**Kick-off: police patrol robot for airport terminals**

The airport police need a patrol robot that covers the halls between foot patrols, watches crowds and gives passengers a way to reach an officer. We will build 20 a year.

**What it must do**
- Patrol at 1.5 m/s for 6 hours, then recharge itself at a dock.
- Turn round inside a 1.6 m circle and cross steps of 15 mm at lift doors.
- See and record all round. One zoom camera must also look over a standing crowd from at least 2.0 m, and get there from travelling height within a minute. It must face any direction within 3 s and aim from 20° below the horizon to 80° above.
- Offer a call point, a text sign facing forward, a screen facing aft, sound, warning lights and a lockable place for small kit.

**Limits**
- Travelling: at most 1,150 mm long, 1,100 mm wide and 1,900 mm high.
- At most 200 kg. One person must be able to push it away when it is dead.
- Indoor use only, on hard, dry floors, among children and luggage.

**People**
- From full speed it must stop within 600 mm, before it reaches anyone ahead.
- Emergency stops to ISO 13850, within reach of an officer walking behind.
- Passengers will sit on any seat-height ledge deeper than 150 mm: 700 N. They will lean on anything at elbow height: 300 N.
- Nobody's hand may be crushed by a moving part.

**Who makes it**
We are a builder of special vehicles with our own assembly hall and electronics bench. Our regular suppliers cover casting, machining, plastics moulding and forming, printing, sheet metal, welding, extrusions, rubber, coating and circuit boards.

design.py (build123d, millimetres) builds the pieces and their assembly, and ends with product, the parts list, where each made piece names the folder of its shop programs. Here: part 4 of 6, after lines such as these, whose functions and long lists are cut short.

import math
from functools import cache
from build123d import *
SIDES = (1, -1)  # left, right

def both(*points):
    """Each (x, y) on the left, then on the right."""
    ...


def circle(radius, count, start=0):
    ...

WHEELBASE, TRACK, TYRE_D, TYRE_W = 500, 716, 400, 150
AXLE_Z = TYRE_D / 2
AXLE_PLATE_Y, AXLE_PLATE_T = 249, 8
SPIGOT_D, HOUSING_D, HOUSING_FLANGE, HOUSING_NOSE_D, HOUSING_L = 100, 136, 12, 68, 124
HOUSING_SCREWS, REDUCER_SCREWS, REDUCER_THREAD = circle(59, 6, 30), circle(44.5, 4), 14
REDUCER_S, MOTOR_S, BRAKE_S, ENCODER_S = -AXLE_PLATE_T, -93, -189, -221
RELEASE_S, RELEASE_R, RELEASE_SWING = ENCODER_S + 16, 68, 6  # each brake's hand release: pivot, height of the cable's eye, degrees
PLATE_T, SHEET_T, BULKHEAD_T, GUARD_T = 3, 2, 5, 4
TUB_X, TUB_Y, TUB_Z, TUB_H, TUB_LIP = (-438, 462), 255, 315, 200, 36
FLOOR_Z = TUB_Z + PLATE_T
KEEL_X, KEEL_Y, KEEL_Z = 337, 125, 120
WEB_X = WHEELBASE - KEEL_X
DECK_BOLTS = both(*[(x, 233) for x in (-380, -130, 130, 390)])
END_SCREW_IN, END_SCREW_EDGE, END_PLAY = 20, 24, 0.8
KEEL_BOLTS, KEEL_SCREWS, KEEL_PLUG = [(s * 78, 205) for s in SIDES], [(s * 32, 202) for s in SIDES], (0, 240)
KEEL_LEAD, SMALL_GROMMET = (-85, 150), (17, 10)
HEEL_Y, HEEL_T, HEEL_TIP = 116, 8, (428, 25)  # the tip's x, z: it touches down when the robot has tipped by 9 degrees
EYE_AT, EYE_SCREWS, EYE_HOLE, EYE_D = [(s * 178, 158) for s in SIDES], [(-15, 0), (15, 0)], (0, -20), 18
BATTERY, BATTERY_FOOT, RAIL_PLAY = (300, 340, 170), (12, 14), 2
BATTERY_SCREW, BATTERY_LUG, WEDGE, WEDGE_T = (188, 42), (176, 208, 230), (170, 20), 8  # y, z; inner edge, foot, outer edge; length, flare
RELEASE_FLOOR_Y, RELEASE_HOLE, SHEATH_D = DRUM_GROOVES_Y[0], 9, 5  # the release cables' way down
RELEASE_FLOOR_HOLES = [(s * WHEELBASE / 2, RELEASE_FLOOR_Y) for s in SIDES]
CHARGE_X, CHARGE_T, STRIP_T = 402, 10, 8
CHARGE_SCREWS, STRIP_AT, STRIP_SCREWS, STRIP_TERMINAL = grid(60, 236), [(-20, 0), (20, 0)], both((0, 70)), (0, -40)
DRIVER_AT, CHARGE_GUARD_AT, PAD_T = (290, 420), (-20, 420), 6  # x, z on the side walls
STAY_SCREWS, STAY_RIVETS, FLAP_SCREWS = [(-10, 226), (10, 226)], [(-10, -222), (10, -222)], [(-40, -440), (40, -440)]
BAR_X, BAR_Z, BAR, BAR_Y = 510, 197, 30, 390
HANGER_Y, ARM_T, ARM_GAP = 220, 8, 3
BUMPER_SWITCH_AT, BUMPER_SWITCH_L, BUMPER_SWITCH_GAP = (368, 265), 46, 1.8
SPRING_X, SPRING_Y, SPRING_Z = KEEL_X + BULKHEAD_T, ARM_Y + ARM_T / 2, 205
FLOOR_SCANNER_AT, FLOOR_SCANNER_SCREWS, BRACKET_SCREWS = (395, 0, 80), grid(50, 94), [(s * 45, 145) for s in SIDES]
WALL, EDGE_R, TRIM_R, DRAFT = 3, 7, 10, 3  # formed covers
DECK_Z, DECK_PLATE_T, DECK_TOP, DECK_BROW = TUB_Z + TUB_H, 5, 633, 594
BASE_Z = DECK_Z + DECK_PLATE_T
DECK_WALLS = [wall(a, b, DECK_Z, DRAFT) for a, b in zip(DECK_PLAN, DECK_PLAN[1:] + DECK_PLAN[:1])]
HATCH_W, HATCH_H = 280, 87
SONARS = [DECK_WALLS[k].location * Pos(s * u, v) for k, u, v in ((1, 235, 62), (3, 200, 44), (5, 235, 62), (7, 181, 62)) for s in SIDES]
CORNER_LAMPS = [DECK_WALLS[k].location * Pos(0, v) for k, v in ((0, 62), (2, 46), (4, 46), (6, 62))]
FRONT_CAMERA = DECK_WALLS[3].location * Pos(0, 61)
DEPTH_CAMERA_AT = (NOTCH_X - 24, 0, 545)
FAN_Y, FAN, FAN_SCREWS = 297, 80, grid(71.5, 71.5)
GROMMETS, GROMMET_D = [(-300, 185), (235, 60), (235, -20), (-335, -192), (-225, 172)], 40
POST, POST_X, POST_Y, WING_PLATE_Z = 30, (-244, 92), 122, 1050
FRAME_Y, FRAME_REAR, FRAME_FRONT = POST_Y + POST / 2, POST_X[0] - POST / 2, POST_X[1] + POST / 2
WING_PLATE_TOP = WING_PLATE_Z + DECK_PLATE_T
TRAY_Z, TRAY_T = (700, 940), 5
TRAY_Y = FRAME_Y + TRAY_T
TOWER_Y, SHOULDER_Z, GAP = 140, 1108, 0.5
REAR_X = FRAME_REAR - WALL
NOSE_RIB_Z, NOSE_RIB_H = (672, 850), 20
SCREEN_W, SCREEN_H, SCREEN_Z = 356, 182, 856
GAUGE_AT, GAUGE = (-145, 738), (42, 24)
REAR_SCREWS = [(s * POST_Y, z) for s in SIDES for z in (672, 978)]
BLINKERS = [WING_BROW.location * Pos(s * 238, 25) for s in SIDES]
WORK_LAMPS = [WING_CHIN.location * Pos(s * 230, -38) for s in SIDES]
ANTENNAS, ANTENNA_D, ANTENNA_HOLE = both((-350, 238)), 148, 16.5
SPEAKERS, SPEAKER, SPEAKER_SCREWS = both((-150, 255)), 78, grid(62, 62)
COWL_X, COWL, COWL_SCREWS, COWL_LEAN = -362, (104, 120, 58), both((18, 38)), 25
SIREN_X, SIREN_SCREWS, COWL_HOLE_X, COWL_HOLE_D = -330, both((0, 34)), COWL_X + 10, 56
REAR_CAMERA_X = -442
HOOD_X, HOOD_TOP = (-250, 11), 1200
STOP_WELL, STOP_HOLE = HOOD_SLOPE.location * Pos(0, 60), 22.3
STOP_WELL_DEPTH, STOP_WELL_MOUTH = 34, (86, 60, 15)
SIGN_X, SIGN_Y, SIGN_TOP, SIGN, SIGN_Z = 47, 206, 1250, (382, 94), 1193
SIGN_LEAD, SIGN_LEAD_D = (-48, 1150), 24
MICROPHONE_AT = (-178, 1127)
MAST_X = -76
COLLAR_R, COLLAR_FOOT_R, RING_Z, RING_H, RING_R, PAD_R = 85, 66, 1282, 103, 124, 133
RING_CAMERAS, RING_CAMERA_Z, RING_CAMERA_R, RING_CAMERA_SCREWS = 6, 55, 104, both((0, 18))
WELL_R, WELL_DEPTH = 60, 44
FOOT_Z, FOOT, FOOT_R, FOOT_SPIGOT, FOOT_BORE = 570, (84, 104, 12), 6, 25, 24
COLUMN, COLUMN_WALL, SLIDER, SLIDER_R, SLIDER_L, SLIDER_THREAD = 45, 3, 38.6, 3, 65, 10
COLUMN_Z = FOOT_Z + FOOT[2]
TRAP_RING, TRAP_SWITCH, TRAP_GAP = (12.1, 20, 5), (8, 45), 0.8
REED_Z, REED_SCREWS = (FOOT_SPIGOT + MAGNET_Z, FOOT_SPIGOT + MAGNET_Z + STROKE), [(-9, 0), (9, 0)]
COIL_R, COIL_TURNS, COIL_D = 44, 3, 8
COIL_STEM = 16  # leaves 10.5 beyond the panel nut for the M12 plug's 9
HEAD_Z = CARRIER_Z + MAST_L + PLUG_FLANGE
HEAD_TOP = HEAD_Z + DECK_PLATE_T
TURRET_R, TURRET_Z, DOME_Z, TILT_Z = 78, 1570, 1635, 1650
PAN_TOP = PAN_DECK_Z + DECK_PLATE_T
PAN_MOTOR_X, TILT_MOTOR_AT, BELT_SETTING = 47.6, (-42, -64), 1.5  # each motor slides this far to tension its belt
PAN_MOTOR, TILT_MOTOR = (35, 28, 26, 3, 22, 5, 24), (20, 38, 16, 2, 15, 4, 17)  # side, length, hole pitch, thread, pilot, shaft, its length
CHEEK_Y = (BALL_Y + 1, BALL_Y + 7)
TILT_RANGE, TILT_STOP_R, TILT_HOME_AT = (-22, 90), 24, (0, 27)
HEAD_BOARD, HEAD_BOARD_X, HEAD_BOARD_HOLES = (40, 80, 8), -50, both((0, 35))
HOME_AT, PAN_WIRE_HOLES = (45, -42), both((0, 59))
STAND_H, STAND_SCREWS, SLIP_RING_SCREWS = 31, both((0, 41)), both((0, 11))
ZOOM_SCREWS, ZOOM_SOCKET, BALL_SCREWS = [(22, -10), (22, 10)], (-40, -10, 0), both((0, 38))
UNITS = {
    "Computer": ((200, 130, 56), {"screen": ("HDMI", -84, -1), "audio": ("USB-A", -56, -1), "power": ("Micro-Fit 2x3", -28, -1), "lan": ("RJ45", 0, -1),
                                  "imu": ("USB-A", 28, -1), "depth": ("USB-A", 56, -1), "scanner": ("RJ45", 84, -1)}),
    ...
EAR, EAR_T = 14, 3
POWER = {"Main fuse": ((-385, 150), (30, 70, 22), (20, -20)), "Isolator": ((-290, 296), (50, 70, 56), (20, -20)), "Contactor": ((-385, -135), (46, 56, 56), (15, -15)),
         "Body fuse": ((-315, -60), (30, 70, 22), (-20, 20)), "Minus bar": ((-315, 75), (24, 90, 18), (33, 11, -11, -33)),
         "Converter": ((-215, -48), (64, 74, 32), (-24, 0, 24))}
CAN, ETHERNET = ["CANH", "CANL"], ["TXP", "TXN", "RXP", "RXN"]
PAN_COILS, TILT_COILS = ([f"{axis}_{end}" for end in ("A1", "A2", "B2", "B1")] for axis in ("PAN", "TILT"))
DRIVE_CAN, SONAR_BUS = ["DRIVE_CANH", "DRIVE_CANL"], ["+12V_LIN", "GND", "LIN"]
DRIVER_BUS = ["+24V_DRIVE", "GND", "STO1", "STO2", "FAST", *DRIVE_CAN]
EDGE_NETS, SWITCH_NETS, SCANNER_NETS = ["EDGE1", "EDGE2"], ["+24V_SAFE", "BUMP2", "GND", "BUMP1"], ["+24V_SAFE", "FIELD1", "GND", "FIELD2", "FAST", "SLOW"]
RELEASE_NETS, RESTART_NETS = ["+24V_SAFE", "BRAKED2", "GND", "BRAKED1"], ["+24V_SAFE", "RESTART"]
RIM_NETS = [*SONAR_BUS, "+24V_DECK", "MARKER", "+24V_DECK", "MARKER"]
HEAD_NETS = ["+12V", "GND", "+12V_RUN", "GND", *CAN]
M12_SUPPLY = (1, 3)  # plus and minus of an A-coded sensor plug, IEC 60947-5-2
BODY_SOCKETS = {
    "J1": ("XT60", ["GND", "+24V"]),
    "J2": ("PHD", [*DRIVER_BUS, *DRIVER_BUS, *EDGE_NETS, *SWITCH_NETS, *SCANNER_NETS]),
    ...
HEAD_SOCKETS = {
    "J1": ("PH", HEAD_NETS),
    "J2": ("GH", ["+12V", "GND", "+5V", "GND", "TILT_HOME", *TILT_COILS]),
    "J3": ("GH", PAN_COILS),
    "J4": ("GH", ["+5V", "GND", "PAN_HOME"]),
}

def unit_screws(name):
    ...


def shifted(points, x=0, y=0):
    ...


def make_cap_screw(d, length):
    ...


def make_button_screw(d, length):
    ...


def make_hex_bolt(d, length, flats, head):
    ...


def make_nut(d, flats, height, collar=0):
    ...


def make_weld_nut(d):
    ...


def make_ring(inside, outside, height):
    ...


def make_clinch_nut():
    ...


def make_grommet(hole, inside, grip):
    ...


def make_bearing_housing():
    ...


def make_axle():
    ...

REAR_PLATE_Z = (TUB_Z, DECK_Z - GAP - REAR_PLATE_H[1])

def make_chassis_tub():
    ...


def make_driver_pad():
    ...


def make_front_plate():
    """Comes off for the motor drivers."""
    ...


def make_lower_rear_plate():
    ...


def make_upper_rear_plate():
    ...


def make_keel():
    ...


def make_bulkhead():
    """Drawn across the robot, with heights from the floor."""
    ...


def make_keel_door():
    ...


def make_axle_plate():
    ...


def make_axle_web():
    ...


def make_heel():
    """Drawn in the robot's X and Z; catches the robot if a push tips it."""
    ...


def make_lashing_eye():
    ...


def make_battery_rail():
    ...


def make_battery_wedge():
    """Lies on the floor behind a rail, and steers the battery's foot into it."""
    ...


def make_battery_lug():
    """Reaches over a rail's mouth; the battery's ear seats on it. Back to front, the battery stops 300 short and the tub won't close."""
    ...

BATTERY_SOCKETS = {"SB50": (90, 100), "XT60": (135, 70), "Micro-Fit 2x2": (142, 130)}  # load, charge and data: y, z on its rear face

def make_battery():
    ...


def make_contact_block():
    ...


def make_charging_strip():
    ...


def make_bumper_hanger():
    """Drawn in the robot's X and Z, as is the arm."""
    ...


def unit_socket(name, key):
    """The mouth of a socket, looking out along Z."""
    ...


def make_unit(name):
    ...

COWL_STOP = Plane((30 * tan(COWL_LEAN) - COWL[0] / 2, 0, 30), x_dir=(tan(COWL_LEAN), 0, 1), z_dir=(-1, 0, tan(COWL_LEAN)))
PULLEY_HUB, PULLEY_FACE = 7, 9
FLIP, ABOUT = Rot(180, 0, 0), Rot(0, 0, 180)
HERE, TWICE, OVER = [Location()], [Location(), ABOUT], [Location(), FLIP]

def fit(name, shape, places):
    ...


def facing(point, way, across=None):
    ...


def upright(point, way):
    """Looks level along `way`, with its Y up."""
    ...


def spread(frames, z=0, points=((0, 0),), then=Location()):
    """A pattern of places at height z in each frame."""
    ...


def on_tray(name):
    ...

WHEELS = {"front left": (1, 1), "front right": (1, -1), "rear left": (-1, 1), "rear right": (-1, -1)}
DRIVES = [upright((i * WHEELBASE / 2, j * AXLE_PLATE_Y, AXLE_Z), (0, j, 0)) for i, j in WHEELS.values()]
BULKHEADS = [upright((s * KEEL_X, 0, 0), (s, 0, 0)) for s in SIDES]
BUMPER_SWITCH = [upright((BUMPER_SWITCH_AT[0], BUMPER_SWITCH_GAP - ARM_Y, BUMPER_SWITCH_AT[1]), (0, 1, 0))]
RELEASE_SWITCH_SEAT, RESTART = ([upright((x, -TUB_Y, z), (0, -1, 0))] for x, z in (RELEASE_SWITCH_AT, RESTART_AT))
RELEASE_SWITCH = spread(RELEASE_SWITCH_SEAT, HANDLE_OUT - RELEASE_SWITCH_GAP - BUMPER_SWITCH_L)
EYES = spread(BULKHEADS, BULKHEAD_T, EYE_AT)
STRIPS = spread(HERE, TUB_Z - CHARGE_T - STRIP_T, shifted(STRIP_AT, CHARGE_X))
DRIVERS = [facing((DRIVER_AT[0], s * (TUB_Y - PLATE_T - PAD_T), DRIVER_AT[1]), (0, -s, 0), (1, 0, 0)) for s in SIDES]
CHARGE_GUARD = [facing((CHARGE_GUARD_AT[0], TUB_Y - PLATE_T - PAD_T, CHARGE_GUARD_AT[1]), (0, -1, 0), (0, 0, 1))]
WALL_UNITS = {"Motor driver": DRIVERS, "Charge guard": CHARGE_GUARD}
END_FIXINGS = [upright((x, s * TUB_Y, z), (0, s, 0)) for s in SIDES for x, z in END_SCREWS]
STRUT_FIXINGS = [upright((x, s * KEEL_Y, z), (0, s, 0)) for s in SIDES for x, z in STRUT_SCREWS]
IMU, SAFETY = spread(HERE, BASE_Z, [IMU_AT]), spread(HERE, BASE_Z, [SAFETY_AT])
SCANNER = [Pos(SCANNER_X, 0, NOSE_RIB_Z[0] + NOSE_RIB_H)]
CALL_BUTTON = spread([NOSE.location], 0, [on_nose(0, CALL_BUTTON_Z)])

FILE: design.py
REAR_SLOTS = [facing((FRAME_REAR, y, z), (-1, 0, 0), (0, 0, 1)) for y, z in REAR_SCREWS]
NOSE_SLOTS = [facing((FRAME_FRONT, s * POST_Y, z + NOSE_RIB_H + 14), (1, 0, 0), (0, 0, 1)) for z in NOSE_RIB_Z for s in SIDES]
STOP_BUTTONS = [STOP_WELL * Pos(0, 0, -STOP_WELL_DEPTH), Pos(COWL_X, 0, SHOULDER_Z) * COWL_STOP.location]
SIGN_BACK = [upright((HOOD_X[1], 0, 0), (1, 0, 0))]
SIGN_FACE = [upright((SIGN_X, 0, 0), (1, 0, 0))]
MAST = [Pos(MAST_X, 0, 0)]
MAST_SIDES = [MAST[0] * side * Plane.XZ.location for side in TWICE]
REEDS = [upright((MAST_X - COLUMN / 2, 0, COLUMN_Z + z), (-1, 0, 0)) for z in REED_Z]
TRAP_SEAT = [upright((MAST_X - TRAP_RING[1] / 2 - TRAP_GAP, 0, FOOT_Z + FOOT[2] / 2), (-1, 0, 0))]
JAWS = [Pos(MAST_X, 0, WING_PLATE_TOP) * side for side in TWICE]
RING_EYES = [MAST[0] * Rot(0, 0, k * 360 / RING_CAMERAS) * Pos(RING_CAMERA_R, 0, RING_Z + RING_CAMERA_Z) for k in range(RING_CAMERAS)]
WELL_Z = RING_Z + RING_H - WELL_DEPTH
COIL_ENDS = [Pos(MAST_X, COIL_R, z) * Rot(0, over, -30) for z, over in ((WELL_Z, 0), (HEAD_Z, 180))]
PAN_COLLAR = 9.5
PAN_BELT_Z = PAN_TOP - PAN_COLLAR - PULLEY_HUB - PULLEY_FACE / 2
PAN_STEPPER = [Pos(MAST_X + PAN_MOTOR_X, 0, PAN_TOP) * FLIP]
PAN_PULLEYS = spread(MAST, PAN_BELT_Z, [(0, 0), (PAN_MOTOR_X, 0)], Rot(0, 0, 90))
TILT = [Pos(MAST_X, 0, TILT_Z)]
TRUNNIONS = [facing((MAST_X, 0, TILT_Z), (0, s, 0), (1, 0, 0)) for s in SIDES]
TILT_STEPPER = [TRUNNIONS[0] * Pos(TILT_MOTOR_AT[0], -TILT_MOTOR_AT[1], CHEEK_Y[0])]
RIGHT_CHEEK = [TILT[0] * Plane.XZ.location]
TILT_HOME = spread(RIGHT_CHEEK, CHEEK_Y[1], [TILT_HOME_AT])
TILT_BELT_Y = CHEEK_Y[1] + 2.5 + PULLEY_FACE / 2
TILT_PULLEYS = [TRUNNIONS[0] * Pos(0, 0, TILT_BELT_Y), TILT_STEPPER[0] * Pos(0, 0, TILT_BELT_Y - CHEEK_Y[0]) * FLIP]
TILT_BELT = [TILT_PULLEYS[0] * Rot(0, 0, math.degrees(math.atan2(-TILT_MOTOR_AT[1], TILT_MOTOR_AT[0])))]
HEAD_BOARD_AT = [Pos(MAST_X + HEAD_BOARD_X, 0, PAN_TOP + 6)]


# Rails: battery 51.2 V, main fuse 60 A, isolator; 44 A with all four wheels at their rating and every other load on, 47 A at most.
# Behind the contactor, two motor drivers, each held to 20 A from the battery (AWG8 silicone, good for 68 A): each feeds two motors (9.2 A from the battery; 10 A in the phases, 15 at peak).
# Behind the body fuse (10 A), a converter to 24 V 15 A and the body board's fuses: computer 4 A; recorder with its cameras, and router 2 A; amplifier, screen and nose scanner 3 A;
# the drivers' logic with brakes (0.45 A each) and encoders 3 A; lamps, siren and sign 3 A; markers and fans 2 A; 5 V logic, and 12 V for zoom camera (0.4 A), sonars and gauge 2 A;
# safety controller with its sensors, the contactor's coil and AIM 2 A; AIM feeds a 12 V rail of the two steppers' own (0.9 A, fuse 1.5 A); RUN 5 A, for the mast motor alone (2.5 A).
# A chopper ramps the mast motor up in 0.5 s and holds it to 3.75 A: with every other load on (10.8 A) the converter gives 14.6 A at most.
# The safety controller reads both stop buttons, the bumper switch, the brake release switch and the floor scanner on two channels each; also the 8k2 edge, the lower reed switch,
# the contactor's mirror contact, the restart key and SONARS_CLEAR, a pulse train that the body board ends if, in reversing or turning on the spot, a sonar has an echo
# within 300 behind the robot or inside the circle that its guards sweep. It has three zones:
#   wheels (contactor and both torque-off channels; the brakes close): stop buttons, scanner, edge, bumper, the release lever off its rest, and SONARS_CLEAR standing still;
#   mast (RUN): stop buttons, edge and bumper;
#   camera (AIM): stop buttons only, so that it can be aimed at whoever stands in the field.
# After a stop button or the release lever it waits for the restart key on the tub's right wall.
# From 1.5 m/s the robot stops in 530 (0.13 s, then 0.34 g), and the scanner's field reaches 700 beyond the bumper. Without FAST (mast raised, docking, turning on the spot, reversing)
# the drivers hold 0.075 m/s, from which the same sum gives 11, and 21 at the corners on the spot, within the 28 that the guards have left. The field is short only with SLOW high and FAST low; if the two are alike, the scanner trips.
# The body board stops a rising mast at 150 N, by its current; the lowering relay's coil is fed through the trap switch.
# Two CAN lines of twisted pair: driver to driver, each terminated, with the computer on a stub; computer to head board, each terminated, with the body board, the sign and the battery,
# which reports its charge and current. Sonars and gauge are on LIN.
# The charging strips lie behind the charge guard's fuse and diode, and are dead off the dock.

UP, DOWN, FORE, AFT, LEFT, RIGHT = (0, 0, 1), (0, 0, -1), (1, 0, 0), (-1, 0, 0), (0, 1, 0), (0, -1, 0)
HARNESSES, TIE_MOUNTS = [], []
COLOURS = ("white", "blue", "orange", "violet", "brown", "grey")
CORE_COLOURS = ("white", "brown", "green", "yellow", "grey", "pink", "blue", "red", "black", "violet", "grey-pink", "red-blue")  # DIN 47100
CABLE_D = {"8x0.14": 5.4, "10x0.14": 5.4, "12x0.14": 5.8, "2x0.22": 4.1, "3x0.22": 4.2, "4x0.22": 4.7, "5x0.22": 5.1, "6x0.22": 5.4, "7x0.22": 5.8, "2x0.34": 4.6, "6x0.34": 6, "2x0.5": 5, "3x1.5": 7.1,
           "3x0.08": 3, "4x0.08": 3.3, "9x0.08": 4.3, "6x0.14": 4.1}  # over the jacket, by cores and mm2; the second row is PTFE
HEAVY, DRIVE_WIRE, PAIRS = "16 mm2 silicone", "AWG8 silicone", "cable, twisted pairs"


def harness(name, after, ends, runs, wires=(), cables=()):
    """A run lists ends by name, holds, free lengths, and the points by which it is led."""
    holds = [item for run in runs for item in run if isinstance(item, dict)]
    key = lambda item: f"h{holds.index(item) + 1}" if isinstance(item, dict) else item
    cover = {"cover": "ties"} if len(wires) + len(cables) > 3 else {}
    HARNESSES.append({"name": name, "after": after, "ends": ends, "holds": {key(hold): hold for hold in holds}, "runs": [{"via": [key(item) for item in run], **cover} for run in runs],
                      "wires": list(wires), "cables": list(cables)})


def patch(name, after, kind, d, start, end, *way):
    """A ready-made cable."""
    harness(name, after, {"a": start, "b": end}, [["a", *way, "b"]], cables=[{"kind": kind, "d": d, "from": "a", "to": "b"}])


def tie(host, at, normal, along, d=4, **more):
    """A cable tie on a mount that is stuck to the host at this point."""
    TIE_MOUNTS.append((host + "-1", facing(at, normal, along)))
    return {"tie": f"Tie mount-{len(TIE_MOUNTS)}", "at": Vector(at) + Vector(normal) * (5 + d / 2), "along": along, **more}


def deck_tie(x, y, along, d=4, **more):
    return tie("Deck plate", (x, y, BASE_Z), UP, along, d, **more)


def tray_tie(x, way=DOWN, d=4):
    return tie("Left tray", (x, TRAY_Y, TRAY_Z[way == UP] - 11 * way[2]), LEFT, way, d, after="Shelf screw-1")


def wing_tie(x, y, along, d=4):
    return tie("Wing plate", (x, y, WING_PLATE_TOP), UP, along, d)


def column_tie(z, side, d, along=UP):
    return tie("Mast column", Vector(MAST_X, 0, z) + Vector(side) * COLUMN / 2, side, along, d)


def fork(at, along):
    return {"at": at, "along": along}


def splice(at, along):
    return {"by": "splice", **fork(at, along)}


def lead(copy, at, out, by="lead", **more):
    return {"on": copy, "by": by, "at": at, "out": out, **more}


def behind(copy, place, depth, by="lead", **more):
    """An end at the back of a part that sits in a panel."""
    return lead(copy, Plane(place).from_local_coords((0, 0, -depth)), -Plane(place).z_dir, by, **more)


def socket(name, key, place=None, number=1):
    mouth = Plane((place or on_tray(name)[0]) * unit_socket(name, key).location)
    return lead(f"{name}-{number}", mouth.origin, mouth.z_dir, UNITS[name][1][key][0], row=mouth.x_dir, keyed=f"labelled {key}")


def stud(name, k, out, stacked=0):
    (x, y), size, studs = POWER[name]
    return lead(name + "-1", (x, y + studs[k], BASE_Z + size[2] + 2 * stacked), out, "ring M6", row=UP, after="Gear screw-1")


def body_board(ref):
    return {"board": "Body board-1", "ref": ref, "after": "Shelf screw-1"}


def head_board(ref):
    return {"board": "Head board-1", "ref": ref}


def wire(net, start, end, size, amps=0.05):
    colour = "red" if net[0] == "+" else "black" if net == "GND" else COLOURS[int(start.partition(".")[2]) % len(COLOURS)]
    return [net, start, end, f"{size} {colour}", amps]


def cable(nets, start, start_pins, end, end_pins, area=0.22, amps=(), kind="control cable"):
    """A jacketed cable with one core for each net. Its pins are listed, or are a row from the one given; `amps` are those of its first cores, and the others carry signals."""
    rows, size = [range(pins, pins + len(nets)) if isinstance(pins, int) else pins for pins in (start_pins, end_pins)], f"{len(nets)}x{area}"
    cores = [[net, str(a), str(b), colour, load] for net, a, b, colour, load in zip(nets, *rows, CORE_COLOURS, [*amps] + [0.05] * len(nets))]
    return {"kind": f"{size} {kind}", "d": CABLE_D[size], "from": start, "to": end, "cores": cores}


def board_cable(ref, first, count, end, area=0.22, amps=(), to=1, kind="control cable", sockets=BODY_SOCKETS):
    """From a row of the board's pins to a row of one end's."""
    return cable(sockets[ref][1][first - 1:first - 1 + count], "board", first, end, to, area, amps, kind)


def head_cable(ref, end, area=0.08, amps=(), kind="cable"):
    return board_cable(ref, 1, len(HEAD_SOCKETS[ref][1]), end, area, amps, kind="PTFE " + kind, sockets=HEAD_SOCKETS)


def network(start, first, end, to):
    """The zoom camera's two Ethernet pairs."""
    cores = [[net, str(first + n), str(to + n), CORE_COLOURS[n], 0.05] for n, net in enumerate(ETHERNET)]
    return [{"kind": "2x0.05 PTFE flex twisted pair", "d": 1.4, "from": start, "to": end, "cores": cores[k:k + 2]} for k in (0, 2)]


def inline(plug, at, out, row, mate, **more):
    return {"by": plug, "at": at, "out": out, "row": row, "mates": mate, **more}


def pair(net, start, end, size, amps):
    return [wire(net, start[0], end[0], size, amps), wire("GND", start[1], end[1], size, amps)]


def wire_power():
    load, charge, data = (lead("Battery-1", (-BATTERY[0] / 2, y, FLOOR_Z + z), AFT, plug, row=LEFT) for plug, (y, z) in BATTERY_SOCKETS.items())
    split_at = fork((*GROMMETS[0], 535), UP)
    harness("Battery", "Gear screw-1", {"battery": load, "plus": stud("Main fuse", 1, FORE), "minus": stud("Minus bar", 0, LEFT)},
            [["battery", 235, (-260, 130, 425), split_at], [split_at, 130, (-315, 168, 570), "plus"], [split_at, 90, (-307, 160, 562), "minus"]],
            pair("+BATTERY", ("battery.1", "battery.2"), ("plus.1", "minus.1"), HEAVY, 47))
    harness("Battery data", "Gear screw-1", {"board": body_board("J15"), "battery": data},
            [["board", 125, (-205, 172, 825), tie("Left tray", (-230, TRAY_Y, 765), LEFT, DOWN, after="Shelf screw-1"), 385, (-228, 160, 630), (*GROMMETS[4], DECK_Z), (-205, 150, 455), "battery"]],
            cables=[cable(BODY_SOCKETS["J15"][1], "board", 1, "battery", 1, kind="cable, twisted pair and ground")])
    harness("Fuse link", "Gear screw-1", {"a": stud("Main fuse", 0, LEFT), "b": stud("Isolator", 0, AFT)}, [["a", 190, (-368, 275, 570), "b"]], [wire("+FUSED", "a.1", "b.1", HEAVY, 47)])
    harness("Body link", "Gear screw-1", {"a": stud("Isolator", 1, RIGHT), "b": stud("Body fuse", 1, LEFT)},
            [["a", 260, (-300, 215, 595), (-345, 130, 590), deck_tie(-350, 55, RIGHT, 8), 100, "b"]], [wire("+MAIN", "a.1", "b.1", HEAVY, 47)])
    harness("Contactor link", "Gear screw-1", {"a": stud("Body fuse", 1, AFT, 1), "b": stud("Contactor", 0, LEFT)}, [["a", 110, "b"]], [wire("+MAIN", "a.1", "b.1", HEAVY, 40)])
    rise = deck_tie(-240, 30, FORE, 7)
    harness("Converter link", "Gear screw-1", {"a": stud("Body fuse", 0, FORE), "b": stud("Converter", 0, AFT)}, [["a", 85, "b"]], [wire("+BODY", "a.1", "b.1", "2.5 mm2 silicone", 7)])
    harness("Converter return", "Gear screw-1", {"a": stud("Minus bar", 3, RIGHT, 1), "b": stud("Converter", 1, AFT)}, [["a", 140, "b"]], [wire("GND", "a.1", "b.1", "2.5 mm2 silicone", 7)])
    harness("Body supply", "Gear screw-1", {"board": body_board("J1"), "plus": stud("Converter", 2, AFT), "minus": stud("Minus bar", 3, FORE)},
            [["board", 95, (-174, 194, 750), tray_tie(-174, d=7), 285, (-174, 140, 640), (-180, 50, 550), rise], [rise, 115, (-272, 3, 540), "plus"], [rise, 70, "minus"]],
            pair("+24V", ("board.2", "board.1"), ("plus.1", "minus.1"), "2.5 mm2 silicone", 14))
    first, last = (deck_tie(x, 80, FORE, 15, after="Gear screw-1") for x in (-190, 140))
    split_at = fork((*GROMMETS[1], 480), DOWN)
    harness("Drive supply", "Battery screw-1",
            {"plus1": stud("Contactor", 1, FORE), "plus2": stud("Contactor", 1, RIGHT, 1), "minus1": stud("Minus bar", 1, FORE), "minus2": stud("Minus bar", 2, FORE),
             **{f"driver{k + 1}": socket("Motor driver", "power", place, k + 1) for k, place in enumerate(DRIVERS)}},
            [["plus1", 365, (-290, -100, 585), (-270, 40, 570), first], ["plus2", 425, (-350, -185, 585), (-280, -110, 595), (-260, 40, 580), first], ["minus1", 120, first], ["minus2", 120, first],
             [first, 340, last, 170, (200, 68, 560), split_at], [split_at, 230, (330, 110, 425), "driver1"], [split_at, 325, (340, -60, 425), "driver2"]],
            [w for k in (1, 2) for w in pair("+DRIVE", (f"plus{k}.1", f"minus{k}.1"), (f"driver{k}.1", f"driver{k}.2"), DRIVE_WIRE, 20)])
    ties = [tie("Chassis tub", (x, TUB_Y - PLATE_T, 345), RIGHT, FORE, 7) for x in (130, 330)]
    sill = tie("Chassis tub", (CHARGE_X, 115, TUB_Z + PLATE_T), UP, RIGHT, 7)  # holds the dock leads off the edge of the floor's window
    strips = [lead(f"Terminal screw-{k + 1}", (CHARGE_X + x, STRIP_TERMINAL[1], TUB_Z - CHARGE_T), LEFT, "ring M5", row=UP) for k, (x, _) in enumerate(STRIP_AT)]
    harness("Charge lead", "Battery screw-1", {"battery": charge, "guard": socket("Charge guard", "battery", CHARGE_GUARD[0])}, [["battery", 225, (-205, 185, 400), (-150, 232, 418), "guard"]],
            pair("+CHARGE", ("battery.1", "battery.2"), ("guard.1", "guard.2"), "AWG12 silicone", 10))
    harness("Charging", "Driver screw-12", {"guard": socket("Charge guard", "dock", CHARGE_GUARD[0]), "plus": strips[0], "minus": strips[1]},
            [["guard", 125, ties[0], 203, ties[1], 172, sill], [sill, 150, (390, 50, 332), "plus"], [sill, 150, (414, 50, 332), "minus"]],
            pair("+DOCK", ("guard.1", "guard.2"), ("plus.1", "minus.1"), "AWG12 silicone", 10))


def wire_drives():
    for k, (corner, (i, s)) in enumerate(WHEELS.items()):
        which, driver = corner.split()[0], (DRIVERS[s < 0], 1 + (s < 0))
        ends = {key: lead(f"{name}-{k + 1}", Plane(DRIVES[k]).from_local_coords((0, r, along)), UP)
                for key, name, r, along in (("motor", "Motor stator", 38, BRAKE_S + 20), ("encoder", "Encoder", 19, ENCODER_S - 9))}
        ends["brake"] = lead(f"Brake body-{k + 1}", (i * (WHEELBASE / 2 - 38), s * (AXLE_PLATE_Y + ENCODER_S + 3), AXLE_Z), (-i, 0, 0))
        ends |= {"phases": socket("Motor driver", which + " motor", *driver), "feedback": socket("Motor driver", which + " feedback", *driver)}
        keel_tie = lambda x, along: tie("Keel", (x, s * (KEEL_Y - SHEET_T), 295), (0, -s, 0), along, 12)
        if i > 0:
            first = last = keel_tie(WHEELBASE / 2 - 24, UP)
            runs = [["motor", 77, first], ["brake", 165, (190, s * 60, 215), (215, s * 108, 255), first], ["encoder", 165, (220, s * 35, 262), first],
                    [last, 200, (245, s * 116, 360), "phases"], [last, 200, (232, s * 114, 360), (260, s * 160, 415), "feedback"]]
        else:
            first, last = keel_tie(-160, FORE), keel_tie(150, FORE)
            runs = [["motor", 125, (-225, s * 90, 268), first], ["brake", 170, (-190, s * 55, 225), (-195, s * 105, 285), first], ["encoder", 185, (-220, s * 25, 265), first], [first, 320, last],
                    [last, 215, (195, s * 108, 335), "phases"], [last, 240, (208, s * 104, 335), "feedback"]]
        harness(f"{corner} drive".capitalize(), "Driver screw-8", ends, runs,
                cables=[cable("UVW", "motor", 1, "phases", 1, 1.5, [10] * 3, "silicone cable"), cable(["BRAKE1", "BRAKE2"], "brake", 1, "feedback", 1, 0.5, [0.45] * 2),
                        cable(["+5V", "0V", "A", "B", "INDEX", "HALL_U", "HALL_V", "HALL_W"], "encoder", 1, "feedback", 3, 0.14, kind="screened cable")])


def wire_deck():
    split_at, joint = fork((*GROMMETS[2], 470), DOWN), (308, 0, 260)
    bus = (1, 2, 3, 4, 6, 7, 5)  # a pair each for the supply, the torque-off channels and CAN; FAST has the single core
    harness("Chassis", "Battery screw-1",
            {"board": body_board("J2"), "bumper": inline("JST SM 12", joint, UP, LEFT, "Bumper.plug"),
             **{f"driver{k + 1}": socket("Motor driver", "bus", place, k + 1) for k, place in enumerate(DRIVERS)}},
            [["board", 135, (-146, 194, 752), tray_tie(-146, d=13), 235, (-130, 155, 580), deck_tie(-60, 160, FORE, 13, after="Gear screw-1"), 246,
              deck_tie(180, 148, FORE, 13, after="Gear screw-1"), 312, (270, 80, 540), (250, 0, 548), split_at],
             [split_at, 275, (320, 120, 440), "driver1"], [split_at, 240, (320, -140, 430), "driver2"], [split_at, 225, (290, -5, 350), "bumper"]],
            cables=[*[cable([DRIVER_BUS[n - 1] for n in bus], "board", [n + len(bus) * k for n in bus], f"driver{k + 1}", bus, amps=[1.2] * 2, kind=PAIRS + " and one core") for k in (0, 1)],
                    board_cable("J2", 15, 12, "bumper", 0.14, [0.25] * 12)])
    split_at, floor = tie("Bulkhead", (SPRING_X, -124, KEEL_LEAD[1]), FORE, LEFT, 9), tie("Keel", (312, -42, KEEL_Z + SHEET_T), UP, LEFT, 9)
    # The edge's lead loops outward, above the floor scanner's plane and behind its fan.
    harness("Bumper", "Guard bolt-1",
            {"edge": lead("Safety edge-1", (BAR_X + 20, -70, BAR_Z - BAR / 2), DOWN), "plug": inline("JST SM 12", joint, DOWN, LEFT, "Chassis.bumper", fitted_in_place=True),
             "switch": lead("Bumper switch-1", Plane(BUMPER_SWITCH[0]).from_local_coords((0, 0, BUMPER_SWITCH_L)), LEFT, "M12 4"),
             "scanner": lead("Floor scanner-1", Vector(FLOOR_SCANNER_AT) + (0, -46, 24), RIGHT, "M12 8")},
            [["edge", 95, (505, -75, 168), tie("Bumper bar", (BAR_X - BAR / 2, -120, BAR_Z), AFT, RIGHT, 3), 215, (470, -168, 192), (415, -182, 178), (365, -166, 156), split_at],
             ["switch", 200, (385, -118, 235), (372, -165, 172), split_at], ["scanner", 190, (395, -165, 112), (368, -178, 130), split_at],
             [split_at, 105, (KEEL_X, *KEEL_LEAD), floor, 150, (310, 0, 165), "plug"]],
            cables=[cable(EDGE_NETS, "edge", 1, "plug", 1, kind="flex cable"), cable(SWITCH_NETS, "switch", 1, "plug", 3), cable(SCANNER_NETS, "scanner", 1, "plug", 7, 0.14, [0.25] * 3, "PTFE cable")])
    harness("Safety", "Shelf screw-1", {"board": body_board("J13"), "unit": socket("Safety controller", "signals", SAFETY[0])},
            [["board", 120, (-5, 194, 752), tray_tie(-5, d=12), 285, (0, 156, 620), (50, 165, 558), (88, 200, 544), "unit"]],
            cables=[cable([BODY_SOCKETS["J13"][1][n - 1] for n in pins], "board", pins, "unit", pins, area, amps)
                    for pins, area, amps in (((1, 2, 24, 11, *range(3, 11)), 0.14, (0.9, 0.9, 0.5, 0.3)), ((12, 13), 0.5, (3, 3)), (range(14, 24), 0.14, ()))])
    harness("Release and restart", "Reed screw-1",
            {"release": behind("Release switch-1", RELEASE_SWITCH[0], 0), "restart": behind("Restart switch-1", RESTART[0], 30), "unit": socket("Safety controller", "keys", SAFETY[0]),
             "splice": splice((*GROMMETS[3], 505), UP)},
            [["release", 85, (-350, -195, 462), "splice"], ["restart", 145, (-262, -198, 470), (-318, -192, 474), "splice"],
             ["splice", 240, (-315, -190, 542), (-205, -160, 545), deck_tie(-172, -110, LEFT, 7), 135, deck_tie(-172, 20, LEFT, 7), 130, (-166, 78, 552), deck_tie(-160, 128, LEFT, 7), 135, (-125, 180, 530),
              deck_tie(-60, 184, FORE, 7), 147, deck_tie(85, 172, FORE, 7), 100, (126, 192, 533), "unit"]],
            cables=[cable(RELEASE_NETS, "release", 1, "splice", 1), cable(RESTART_NETS, "restart", 1, "splice", 5), cable(RELEASE_NETS + RESTART_NETS, "splice", 1, "unit", 1)])
    split_at, left, right = fork((-115, 152, 610), DOWN), deck_tie(-150, 0, RIGHT, 9), deck_tie(-150, -150, RIGHT, 7)
    harness("Deck", "Reed screw-1",
            {"board": body_board("J3"), "coil": lead("Contactor-1", (-362, -150, 532), FORE), "limit": lead("Reed switch-1", Plane(REEDS[0]).from_local_coords((0, 0, 7)), AFT),
             "trap": lead("Trap switch-1", Plane(TRAP_SEAT[0]).from_local_coords((0, 0, TRAP_SWITCH[1])), AFT),
             **{f"fan{k + 1}": lead(f"Fan-{k + 1}", (-FAN / 2, s * (FAN_Y - 25), BASE_Z + 12), AFT) for k, s in enumerate(SIDES)}},
            [["board", 140, (-115, 194, 752), tray_tie(-115, d=11), 105, split_at, 190, (-145, 80, 570), left, 155, right], [split_at, 195, (-100, 240, 540), "fan1"], [left, 170, (-150, -25, 590), "limit"],
             [right, 205, (-120, -255, 532), "fan2"], [right, 235, (-220, -175, 530), "coil"], [split_at, 200, (-128, 110, 585), (-152, 25, 580), "trap"]],
            cables=[board_cable("J3", first, count, end, amps=[0.2] * 2) for first, count, end in ((1, 4, "coil"), (5, 2, "fan1"), (7, 2, "fan2"), (9, 3, "limit"), (12, 3, "trap"))])
    harness("Mast motor", "Reed screw-1", {"board": body_board("J5"), "motor": lead("Worm gearbox-1", (MAST_X + 125, -8, FOOT_Z - 22), FORE)},
            [["board", 130, (-56, 196, 752), tray_tie(-56, d=8), 335, (-45, 140, 630), (40, 70, 590), (80, 20, 555), "motor"]],
            cables=[board_cable("J5", 1, 2, "motor", 0.5, [2.5] * 2), board_cable("J5", 3, 4, "motor", to=3)])


def wire_rim():
    """Two trunk cables round the deck cover; each sonar and lamp hangs on a splice beside a tie."""
    parts = {**{f"s{k + 1}": (f"Sonar-{k + 1}", place, 20, 1, SONAR_BUS) for k, place in enumerate(SONARS)},
             **{f"m{k + 1}": (f"Corner lamp-{k + 1}", place, 0, 4, RIM_NETS[3:5]) for k, place in enumerate(CORNER_LAMPS)}}
    for half, ref, way, keys in (("Rear", "J4", 1, ["s1", "m1", "s8", "s7", "m4", "s6"]), ("Front", "J14", -1, ["s2", "m2", "s3", "s4", "m3", "s5"])):
        cover, ends, ties, runs, cables, feed = "Deck cover", {"board": {**body_board(ref), "keyed": "either socket serves"}}, [], [], [], "board"
        for k, key in enumerate(keys):
            copy, place, depth, core, nets = parts[key]
            face, tap = Plane(place), f"splice{k}"
            ends[key] = behind(copy, place, depth, f"JST PH {len(nets)}", row=face.x_dir)
            ends[tap] = splice(face.from_local_coords((way * 5, -23, -WALL - 8)), way * face.x_dir)
            ties.append(tie(cover, face.from_local_coords((-way * 20, -23, -WALL)), -face.z_dir, way * face.x_dir, 6))
            runs += [[ties[-1], 25, tap], [tap, 105 + depth / 2, face.from_local_coords((way * 32, -15, -30 - depth)), key]]
            cables += [cable(RIM_NETS[:5], feed, 1, tap, 1, amps=[0.1] * 5), cable(nets, tap, core, key, 1)]
            feed = tap
        if half == "Rear":
            over = [tie(cover, DECK_WALLS[7].from_local_coords((u, HATCH_H + 12, -WALL)), -DECK_WALLS[7].z_dir, RIGHT, 6) for u in (-90, 90)]
            runs.append(["board", 130, (19, 194, 752), tray_tie(19, d=6), 265, (10, 160, 625), (-80, 180, 612), tie(cover, (-100, 240, DECK_TOP - WALL), DOWN, LEFT, 6), 205, (-140, 330, 580), ties[0]])
            spans = [[175, (-335, 348, 553)], [110], [115, over[0], 190, over[1], 105], [110], [175]]
        else:
            runs.append(["board", 130, (40, 190, 765), tray_tie(45, d=6), 200, (50, 160, 630), (85, 185, 612), tie(cover, (100, 240, DECK_TOP - WALL), DOWN, LEFT, 6), 210, (140, 330, 595), ties[0]])
            spans = [[175], [100], [425, (440, 90, 575), (425, 0, 590), (440, -90, 575)], [100], [170]]
        runs += [[f"splice{k}", *span, ties[k + 1]] for k, span in enumerate(spans)]
        harness(f"{half} rim", f"Tie mount-{len(TIE_MOUNTS)}", ends, runs, cables=cables)


def wire_tower():
    after, split_at = "@wing floor", fork((-140, -90, 680), RIGHT)
    harness("Right tray", after, {"board": body_board("J6"), "computer": socket("Computer", "power"), "recorder": socket("Video recorder", "power")},
            [["board", 90, (-89, 188, 754), tray_tie(-89, d=9), 280, (-100, 135, 682), (-140, 40, 680), split_at], [split_at, 180, (-108, -165, 700), "computer"], [split_at, 125, (-172, -118, 720), "recorder"]],
            cables=[board_cable("J6", 1, 6, "computer", 0.34, [1.9] * 2, kind=PAIRS), board_cable("J6", 7, 2, "recorder", 0.34, [0.8] * 2)])
    inside = tie("Left tray", (-29, FRAME_Y, 730), RIGHT, UP, 7)
    harness("Left tray", after, {"board": body_board("J7"), "router": socket("Router", "power"), "amplifier": socket("Amplifier", "power")},
            [["board", 100, (-29, 194, 752), tray_tie(-29, d=7), 125, (-29, 138, 672), inside], [inside, 180, (-100, 128, 758), "router"], [inside, 70, "amplifier"]],
            cables=[board_cable("J7", 1, 2, "router", 0.34, [0.3] * 2), board_cable("J7", 3, 2, "amplifier", 0.34, [0.8] * 2)])
    screen = lambda s, plug: lead("Screen-1", (FRAME_REAR - PLATE_T - 4, s * 50, SCREEN_Z), FORE, plug, row=LEFT)
    plate = tie("Screen plate", (FRAME_REAR, 15, SCREEN_Z - 50), FORE, RIGHT, 7)
    harness("Rear", after, {"board": body_board("J8"), "screen": screen(1, "Micro-Fit 2x1"), "gauge": lead("Battery gauge-1", (REAR_X - 10, GAUGE_AT[0] - 10, GAUGE_AT[1]), FORE, "spade 2.8", row=UP, pitch=7)},
            [["board", 125, (-195, 178, 785), tray_tie(-208, d=7), 225, (-208, 130, 682), (-235, 65, 750), plate], [plate, 120, (-228, 10, 835), "screen"],
             [plate, 315, (-225, -70, 740), (-212, -135, 685), (-215, -160, 725), "gauge"]],
            cables=[board_cable("J8", 1, 2, "screen", 0.34, [0.6] * 2), board_cable("J8", 3, 3, "gauge")])
    shelf = tie("Scanner shelf", (180, 65, NOSE_RIB_Z[0] + NOSE_RIB_H), UP, FORE, 7)
    scanner = lambda s: lead("Scanner-1", Plane(SCANNER[0]).from_local_coords((-46, s * 14, 24)), AFT, "M12 4", keyed="A-coded" if s > 0 else "D-coded")
    harness("Nose", after, {"board": body_board("J9"), "scanner": scanner(1), "call": behind("Call button-1", CALL_BUTTON[0], 30, "spade 2.8", row=LEFT, pitch=7)},
            [["board", 110, (42, 196, 800), tie("Left tray", (68, TRAY_Y, 800), LEFT, FORE, 7), 215, (125, 125, 780), (135, 75, 712), shelf], [shelf, 112, "scanner"],
             [shelf, 322, (200, 25, 772), (200, 0, 872), (240, 0, 917), "call"]], cables=[board_cable("J9", 1, 2, "scanner", amps=[0.2] * 2, to=M12_SUPPLY), board_cable("J9", 3, 2, "call")])
    patch("Screen video", after, "HDMI cable", 6, socket("Computer", "screen"), screen(-1, "HDMI"), 410, (-162, -165, 690), (-175, -120, 655), (-190, -65, 700), (-190, -50, 820))
    patch("Audio", after, "USB cable", 4.5, socket("Computer", "audio"), socket("Amplifier", "audio"),
          295, (-132, -162, 680), (-80, -90, 655), column_tie(660, FORE, 4, LEFT), 225, (-30, 60, 665), (20, 105, 705))
    patch("Recorder network", after, "Cat6 patch cable", 5.2, socket("Computer", "lan"), socket("Video recorder", "lan"), 235, (-76, -172, 700), (-76, -143, 668), (-76, -115, 700))
    patch("Router network", after, "Cat6 patch cable", 5.2, socket("Video recorder", "router"), socket("Router", "lan"),
          165, (-25, -95, 715), column_tie(705, FORE, 4, LEFT), 205, (-60, 50, 705), (-115, 100, 720))
    patch("Inertial unit", "Shelf screw-1", "USB cable", 4.5, socket("Inertial unit", "data", IMU[0]), socket("Computer", "imu"), 135, (150, -85, 530), deck_tie(70, -88, AFT), 340, (-20, -120, 560), (-48, -165, 660))
    patch("Depth camera", "Shelf screw-1", "USB cable", 4.5, lead("Depth camera-1", Vector(DEPTH_CAMERA_AT) + (0, -36, 0), AFT, "USB-C", row=LEFT), socket("Computer", "depth"),
          165, (370, -70, 535), deck_tie(290, -120, AFT), 235, deck_tie(70, -160, AFT), 300, (-10, -166, 580))
    patch("Front camera", "Shelf screw-1", "mini RG59 coax", 3.7, behind("Front camera-1", FRONT_CAMERA, 20), socket("Video recorder", "front"),
          220, (380, -15, 570), deck_tie(270, -55, AFT), 425, (120, -65, 570), (30, -105, 650))
    patch("Scanner network", after, "Cat6 patch cable", 5.2, scanner(-1), socket("Computer", "scanner"),
          122, tie("Scanner shelf", (170, -65, NOSE_RIB_Z[0] + NOSE_RIB_H), UP, AFT), 315, (70, -75, 685), (40, -135, 665), (10, -168, 710))

def wire_wing():
    after, split_at = "@wing top", fork((-165, 0, 1040), UP)
    ends = {"board": body_board("J10"), "siren": lead("Siren-1", (SIREN_X + 26, 0, WING_PLATE_TOP + 8), FORE)}
    runs = [["board", 140, (-157, 194, 896), tray_tie(-157, UP, 10), 205, (-157, 135, 955), (-162, 50, 985), split_at], [split_at, 160, (-220, 0, 1074), "siren"]]
    cables = [board_cable("J10", 9, 2, "siren", 0.34, [0.2] * 2)]
    for k, s in enumerate(SIDES):
        front = f"splice{k}"
        ends |= {f"flash{k}": behind(f"Blinker-{k + 1}", BLINKERS[k], 0, "JST PH 2", row=LEFT, keyed="labelled blinker"),
                 f"work{k}": behind(f"Work lamp-{k + 1}", WORK_LAMPS[k], 0, "JST PH 2", row=LEFT, keyed="labelled work lamp"), front: splice((-85, s * 228, WING_PLATE_TOP + 8), FORE)}
        runs += [[split_at, 170, (-155, s * 60, 1072), wing_tie(-135, s * 150, (0, s, 0), 6), 110, front], [front, 75, f"flash{k}"], [front, 100, (-42, s * 229, 1040), f"work{k}"]]
        pins = [first + 2 * k + n for first in (1, 5) for n in (0, 1)]
        nets = [BODY_SOCKETS["J10"][1][pin - 1] for pin in pins]
        cables += [cable(nets, "board", pins, front, 1, amps=[0.35] * 4), *[cable(nets[n:n + 2], front, n + 1, f"{lamp}{k}", 1, amps=[0.35] * 2) for n, lamp in ((0, "flash"), (2, "work"))]]
    harness("Wing", after, ends, runs, cables=cables)
    split_at = fork((-190, 20, 1040), UP)
    harness("Speakers", after, {"amplifier": socket("Amplifier", "speakers"), **{f"speaker{k}": lead(f"Speaker-{k + 1}", (x, y - s * 24, WING_PLATE_TOP + 23), (0, -s, 0), "solder")
                                                                                 for k, (s, (x, y)) in enumerate(zip(SIDES, SPEAKERS))}},
            [["amplifier", 275, (-60, 90, 950), (-170, 60, 1005), split_at],
             *[[split_at, (170, 205)[k], (-175, s * 70, 1078), wing_tie(-162, s * 165, (0, s, 0)), 75, f"speaker{k}"] for k, s in enumerate(SIDES)]],
            cables=[cable([f"SPEAKER{2 * k + n}" for n in (1, 2)], "amplifier", 2 * k + 1, f"speaker{k}", 1, 0.5, [1] * 2) for k in (0, 1)])
    harness("Microphone", "@hood", {"a": behind("Microphone-1", SIGN_FACE[0] * Pos(*MICROPHONE_AT, WALL), 12), "b": socket("Amplifier", "microphone")},
            [["a", 495, (22, -150, 1130), (24, -75, 1140), (HOOD_X[1], SIGN_LEAD[0] - 4, SIGN_LEAD[1] - 5), (-10, -45, 1115), (35, 20, 1040), (25, 110, 940), "b"]],
            cables=[{"kind": "2x0.08 screened cable", "d": 2.4, "from": "a", "to": "b", "cores": [["MIC", "1", "1", "white", 0.01], ["GND", "2", "2", "black", 0.01]]}])
    stops = {f"stop{k + 1}": behind(f"Stop button-{k + 1}", place, 44, "screw", row=LEFT, pitch=3.8) for k, place in enumerate(STOP_BUTTONS)}
    stops["stop2"]["after"] = "Stop button nut-2"
    split_at, beside_mast = fork((-10, 62, 1085), AFT), fork((-122, 56, 1082), AFT)
    harness("Hood", "@hood", {"board": body_board("J11"), "sign": lead("Text sign-1", (SIGN_X - 13, SIGN_LEAD[0] + 2, SIGN_LEAD[1] + 4), AFT), **stops},
            [["board", 135, (16, 194, 896), tray_tie(16, UP, 8), 200, (16, 135, 955), (15, 70, 1020), split_at], [split_at, 195, (-30, 20, 1130), (-15, -42, 1154), "sign"],
             [split_at, 118, beside_mast], [beside_mast, 75, "stop1"], [beside_mast, 155, (-190, 35, 1082), wing_tie(-255, 28, AFT, 7), 135, (-300, 18, 1094), (-335, 0, 1102), "stop2"]],
            cables=[board_cable("J11", 1, 4, "sign", amps=[0.8] * 2, kind=PAIRS), cable(["TEST1", "TEST2"], "board", (5, 7), "stop1", (1, 3)),
                    cable(["LINK1", "LINK2"], "stop1", (2, 4), "stop2", (1, 3)), cable(["STOP1", "STOP2"], "stop2", (2, 4), "board", (6, 8))])
    for k, (s, side, (x, y)) in enumerate(zip(SIDES, ("left", "right"), ANTENNAS)):
        patch(f"{side} antenna".capitalize(), after, "RG58 coax", 5, behind(f"Antenna-{k + 1}", Pos(x, y, SHOULDER_Z), 14), socket("Router", side),
              145, (-330, s * 215, 1066), wing_tie(-280, s * 140, (0, -s, 0), 5), (310, 410)[k], (-235, s * 72, 1075), (-203, s * 65, 1040), (-190, 100, 950))
    patch("Rear camera", after, "mini RG59 coax", 3.7, behind("Rear camera-1", Pos(REAR_CAMERA_X, 0, SHOULDER_Z), 12), socket("Video recorder", "rear"),
          165, (-435, -20, 1068), wing_tie(-330, -62, FORE), 330, (-225, -50, 1075), (-190, -55, 1030), (-178, -112, 940))


def wire_mast():
    upper, split_at = column_tie(1225, FORE, 11), fork((0, -100, 975), DOWN)
    ends, runs = {}, [[upper, 90, column_tie(1140, FORE, 11), 225, (-25, -10, 1090), (10, -50, 1045), split_at]]
    for k, eye in enumerate(RING_EYES):
        ends |= {f"camera{k}": lead(f"Ring camera-{k + 1}", Plane(eye).from_local_coords((-11, 0, -6)), -Plane(eye).x_dir), f"input{k}": socket("Video recorder", f"ring{k + 1}")}
        turn_back = (k * 360 / RING_CAMERAS + 180) % 360 - 180
        way = [(MAST_X + x, y, z) for share, z in ((1, 1305), (0.5, 1272)) for x, y in circle(55, 1, share * turn_back)]
        runs += [[f"camera{k}", (145, 160, 195, 230, 195, 160)[k], *way, upper], [split_at, 90, f"input{k}"]]
    harness("Ring cameras", "Ring camera screw-1", ends, runs, cables=[{"kind": "mini RG59 coax", "d": 3.7, "from": f"camera{k}", "to": f"input{k}"} for k in range(RING_CAMERAS)])
    split_at, upper, nets = fork((-148, 35, 1010), UP), column_tie(1205, LEFT, 8), HEAD_NETS + ETHERNET
    harness("Mast feed", "Ring camera screw-1",
            {"board": body_board("J12"), "network": socket("Video recorder", "head"), "coil": behind("Coil end-1", COIL_ENDS[0], COIL_STEM, "M12 12"),
             "limit": lead("Reed switch-2", Plane(REEDS[1]).from_local_coords((0, 0, 7)), AFT)},
            [["board", 140, (-95, 194, 896), tray_tie(-95, UP, 7), 180, (-97, 135, 955), (-135, 60, 965), split_at, 180, (-148, 48, 1065), (-110, 58, 1100), column_tie(1140, LEFT, 8), 66, upper],
             ["network", 200, (-140, -60, 955), split_at], [upper, 126, "coil"], [upper, 105, (-115, 28, 1250), "limit"]],
            cables=[board_cable("J12", 1, 6, "coil", amps=[0.9] * 4, kind=PAIRS), board_cable("J12", 7, 3, "limit"),
                    {"kind": "Cat5e, two pairs", "d": 3.5, "from": "network", "to": "coil", "cores": [[net, pin, str(7 + n), COLOURS[n], 0.02] for n, (net, pin) in enumerate(zip(ETHERNET, "1236"))]}])
    low, high = (Plane(end).from_local_coords((16, 0, 8)) for end in COIL_ENDS)
    steps = 12 * COIL_TURNS
    helix = [(MAST_X + x, y, low.Z + (high.Z - low.Z) * k / steps) for k in range(2, steps - 1) for x, y in circle(COIL_R, 1, 90 - 30 * k)]
    harness("Coiled lead", "Head plate screw-1", {"a": lead("Coil end-1", low, Plane(COIL_ENDS[0]).x_dir, "mould"), "b": lead("Coil end-2", high, Plane(COIL_ENDS[1]).x_dir, "mould")},
            [["a", 900, *helix, "b"]],
            cables=[{"kind": "10x0.14 coiled PUR flex cable, twisted pairs", "d": COIL_D, "from": "a", "to": "b",
                     "cores": [[net, str(n), str(n), COLOURS[n % len(COLOURS)], 0.9 if n < 5 else 0.05] for n, net in enumerate(nets, 1)]}])


def wire_head():
    after, fine, (left, right) = "Pan deck screw-1", "AWG28 PTFE", [(MAST_X + x, y, PAN_TOP) for x, y in PAN_WIRE_HOLES]
    joint = (MAST_X + HEAD_BOARD_X - 2, 0, 1557)  # the Ethernet pairs pass over the board in a plug of their own
    harness("Head feed", after, {"board": head_board("J1"), "coil": behind("Coil end-2", COIL_ENDS[1], COIL_STEM), "network": inline("PicoBlade 4", joint, LEFT, FORE, "Slip ring.network", body="mast")},
            [["board", 70, (-97, 45, 1559), fork(left, DOWN), 65, "coil"], ["network", 110, (-120, 42, 1558), (-90, 58, 1555), fork(left, DOWN)]],
            cables=[head_cable("J1", "coil", 0.14, [0.9] * 4, PAIRS), *network("coil", 7, "network", 1)])
    harness("Slip ring", after, {"board": head_board("J2"), "ring": lead("Slip ring stator-1", (MAST_X, 0, HEAD_TOP + STAND_H), DOWN),
                                 "network": inline("PicoBlade 4", joint, RIGHT, FORE, "Head feed.network", body="mast")},
            [["board", 70, (-97, -45, 1557), fork(right, DOWN), 110, (MAST_X, -45, 1492), (MAST_X, -15, 1478), "ring"], ["network", 110, (-120, -42, 1558), (-90, -58, 1555), fork(right, DOWN)]],
            cables=[head_cable("J2", "ring", amps=[0.6] * 9), *network("network", 1, "ring", 10)])
    harness("Pan motor", after, {"board": head_board("J3"), "motor": lead("Pan motor-1", (MAST_X + PAN_MOTOR_X, PAN_MOTOR[0] / 2, PAN_TOP + 22), LEFT)},
            [["board", 80, (-128, 45, 1554), {"by": "tape", "on": "Pan deck-1", **fork((MAST_X - 18, 68, PAN_TOP + 2), FORE)}, 105, (-42, 54, 1546), "motor"]], cables=[head_cable("J3", "motor", amps=[0.7] * 4)])
    harness("Home switch", after, {"board": head_board("J4"), "switch": lead("Home switch-1", (MAST_X + HOME_AT[0], HOME_AT[1], TURRET_Z - 48), DOWN)},
            [["board", 165, (-118, -55, 1556), (MAST_X + 4, -64, PAN_TOP + 4), (-52, -55, 1508), "switch"]], cables=[head_cable("J4", "switch")])
    split_at, nets = fork((MAST_X, -14, TURRET_Z + 11), RIGHT), HEAD_SOCKETS["J2"][1]
    cheek = tie("Yoke", (MAST_X, -CHEEK_Y[1], TURRET_Z + 34), RIGHT, UP, 3)
    harness("Turret", "Tilt belt-1",
            {"ring": lead("Slip ring rotor-1", (MAST_X, 0, HEAD_TOP + STAND_H + 36), UP), "motor": behind("Tilt motor-1", TILT_STEPPER[0], TILT_MOTOR[1], "JST ZH 4"),
             "camera": lead("Zoom camera-1", Vector(MAST_X, 0, TILT_Z) + ZOOM_SOCKET, AFT, "JST GH 6", row=UP, fitted_in_place=True),
             "home": lead("Tilt switch-1", Plane(TILT_HOME[0]).from_local_coords((-14, 0, 1.5)), AFT)},
            [["ring", 60, (MAST_X, 0, TURRET_Z), split_at], [split_at, 62, (-103, -24, 1582), "motor"], [cheek, 90, (MAST_X - 25, -47, TILT_Z), "home"],
             [split_at, 60, (MAST_X, -42, TURRET_Z + 11), cheek, 140, (MAST_X, -57, TILT_Z - 10), (MAST_X, -42, TILT_Z),
              (MAST_X - 3, -22, TILT_Z), (MAST_X - 30, -25, TILT_Z), (MAST_X - 47, -18, TILT_Z), "camera"]],
            pair("+12V", ("ring.1", "ring.2"), ("camera.1", "camera.2"), fine, 0.4),
            [cable(nets[2:5], "ring", 3, "home", 1, 0.08, kind="PTFE cable"), cable(TILT_COILS, "ring", 6, "motor", 1, 0.08, [0.6] * 4, "PTFE cable"), *network("ring", 10, "camera", 3)])


for lay in (wire_power, wire_drives, wire_deck, wire_rim, wire_tower, wire_wing, wire_mast, wire_head):
    lay()

if __name__ == "__main__":
    assembly = Compound(children=[
        *fit("Chassis tub", make_chassis_tub(), spread(HERE, TUB_Z)),  # Chassis tub
        *fit("Front plate", make_front_plate(), [Pos(TUB_X[1], 0, TUB_Z) * ABOUT]),  # Front plate
        *fit("Driver pad", make_driver_pad(), [p for name, places in WALL_UNITS.items() for p in spread(places, -PAD_T, [(x, 0) for x, _ in unit_screws(name)[::2]])]),  # Driver pad
        *fit("Wall nut", make_weld_nut(4), spread(END_FIXINGS, -PLATE_T, then=FLIP)),  # Wall nut
        *fit("Floor nut", make_weld_nut(5), spread(HERE, FLOOR_Z, shifted(CHARGE_SCREWS, CHARGE_X) + both(*STAY_SCREWS))),  # Floor nut
        *fit("Strut nut", make_weld_nut(5), spread(STRUT_FIXINGS, -SHEET_T, then=FLIP)),  # Strut nut
        *fit("Keel", make_keel(), spread(HERE, KEEL_Z)),  # Keel
        *fit("Bulkhead", make_bulkhead(), BULKHEADS),  # Bulkhead
        *fit("Axle plate", make_axle_plate(), DRIVES),  # Axle plate
        *fit("Axle web", make_axle_web(), [upright((i * WEB_X, j * (KEEL_Y + AXLE_PLATE_Y) / 2, (KEEL_Z + TUB_Z) / 2), (-i, 0, 0)) for i, j in WHEELS.values()]),  # Axle web
        *fit("Battery rail", make_battery_rail(), spread(TWICE, FLOOR_Z, [(0, BATTERY[1] / 2 + BATTERY_FOOT[0])])),  # Battery rail
        *fit("Battery wedge", make_battery_wedge(), [Pos(-BATTERY[0] / 2, s * (BATTERY[1] / 2 + BATTERY_FOOT[0] + RAIL_PLAY / 2), FLOOR_Z + WEDGE_T / 2) * over for s, over in zip(SIDES, OVER)]),  # Battery wedge
        *fit("Battery lug", make_battery_lug(), [upright(((PAD_T - BATTERY[0]) / 2, 0, FLOOR_Z), (s, 0, 0)) for s in SIDES]),  # Battery lug
        *fit("Bumper hanger", make_bumper_hanger(), [Plane.XZ.offset(-s * (HANGER_Y + ARM_T / 2)).location for s in SIDES]),  # Bumper hanger
        *fit("Weld nut", make_weld_nut(12), spread(BULKHEADS, 0, KEEL_BOLTS, FLIP)),  # Weld nut
        *fit("Clinch nut", make_clinch_nut(), spread(HERE, DECK_Z - PLATE_T, DECK_BOLTS, FLIP)),  # Clinch nut
        *fit("Keel door", make_keel_door(), spread(BULKHEADS, BULKHEAD_T)),  # Keel door
        *fit("Keel plug", make_grommet(35, 0, SHEET_T), spread(BULKHEADS, BULKHEAD_T + SHEET_T, [KEEL_PLUG])),  # Keel plug
        *fit("Keel grommet", make_grommet(*SMALL_GROMMET, BULKHEAD_T), spread(BULKHEADS, BULKHEAD_T, [KEEL_LEAD])),  # Keel grommet
        *fit("Floor grommet", make_grommet(RELEASE_HOLE, SHEATH_D, PLATE_T), spread(HERE, FLOOR_Z, RELEASE_FLOOR_HOLES)),  # Floor grommet
        *fit("Release grommet", make_grommet(RELEASE_HOLE, SHEATH_D, SHEET_T), [facing((x, -KEEL_Y, AXLE_Z + RELEASE_R), RIGHT) for x, _ in RELEASE_FLOOR_HOLES]),  # Release grommet
        *fit("Keel washer", make_ring(13, 24, 2.5), spread(BULKHEADS, BULKHEAD_T + SHEET_T, KEEL_BOLTS)),  # Keel washer
        *fit("Keel bolt", make_hex_bolt(12, 20, 18, 7.5), spread(BULKHEADS, BULKHEAD_T + SHEET_T + 2.5, KEEL_BOLTS)),  # Keel bolt
        *fit("Keel screw", make_button_screw(6, 12), spread(BULKHEADS, BULKHEAD_T + SHEET_T, KEEL_SCREWS)),  # Keel screw
        *fit("Keel nut", make_nut(6, 10, 5.2, 1.8), spread(BULKHEADS, BULKHEAD_T, KEEL_SCREWS, FLIP)),  # Keel nut
        *fit("Heel", make_heel(), [way * Plane.XZ.offset(-s * HEEL_Y).location for way in TWICE for s in SIDES]),  # Heel
        *fit("Lashing eye", make_lashing_eye(), EYES),  # Lashing eye
        *fit("Eye screw", make_button_screw(5, 8), spread(EYES, PLATE_T, EYE_SCREWS)),  # Eye screw
        *fit("Lower rear plate", make_lower_rear_plate(), [Pos(TUB_X[0], 0, REAR_PLATE_Z[0])]),  # Lower rear plate
        *fit("Upper rear plate", make_upper_rear_plate(), [Pos(TUB_X[0], 0, REAR_PLATE_Z[1])]),  # Upper rear plate
        *fit("End plate screw", make_button_screw(4, 10), spread(END_FIXINGS, END_PLAY + SHEET_T)),  # End plate screw
        *fit("Battery", make_battery(), spread(HERE, FLOOR_Z)),  # Battery
        *fit("Battery screw", make_cap_screw(6, 12), [facing((-BATTERY[0] / 2 - EAR_T, s * BATTERY_SCREW[0], FLOOR_Z + BATTERY_SCREW[1]), AFT) for s in SIDES]),  # Battery screw
        *fit("Motor driver", make_unit("Motor driver"), DRIVERS),  # Motor driver
        *fit("Charge guard", make_unit("Charge guard"), CHARGE_GUARD),  # Charge guard
        *fit("Driver screw", make_button_screw(4, 8), [p for name, places in WALL_UNITS.items() for p in spread(places, EAR_T, unit_screws(name))]),  # Driver screw
        *fit("Contact block", make_contact_block(), [Pos(CHARGE_X, 0, TUB_Z - CHARGE_T)]),  # Contact block
        *fit("Block screw", make_button_screw(5, 20), spread(HERE, TUB_Z - CHARGE_T, shifted(CHARGE_SCREWS, CHARGE_X), FLIP)),  # Block screw
        *fit("Charging strip", make_charging_strip(), STRIPS),  # Charging strip
        *fit("Strip screw", make_cap_screw(5, 16), spread(STRIPS, STRIP_T + CHARGE_T, STRIP_SCREWS)),  # Strip screw
        *fit("Terminal screw", make_cap_screw(5, 6), spread(STRIPS, STRIP_T, [STRIP_TERMINAL])),  # Terminal screw
        *fit("Bearing housing", make_bearing_housing(), DRIVES),  # Bearing housing
        *fit("Housing screw", make_cap_screw(8, 20), spread(DRIVES, HOUSING_FLANGE, HOUSING_SCREWS)),  # Housing screw
        *fit("Axle", make_axle(), DRIVES),  # Axle
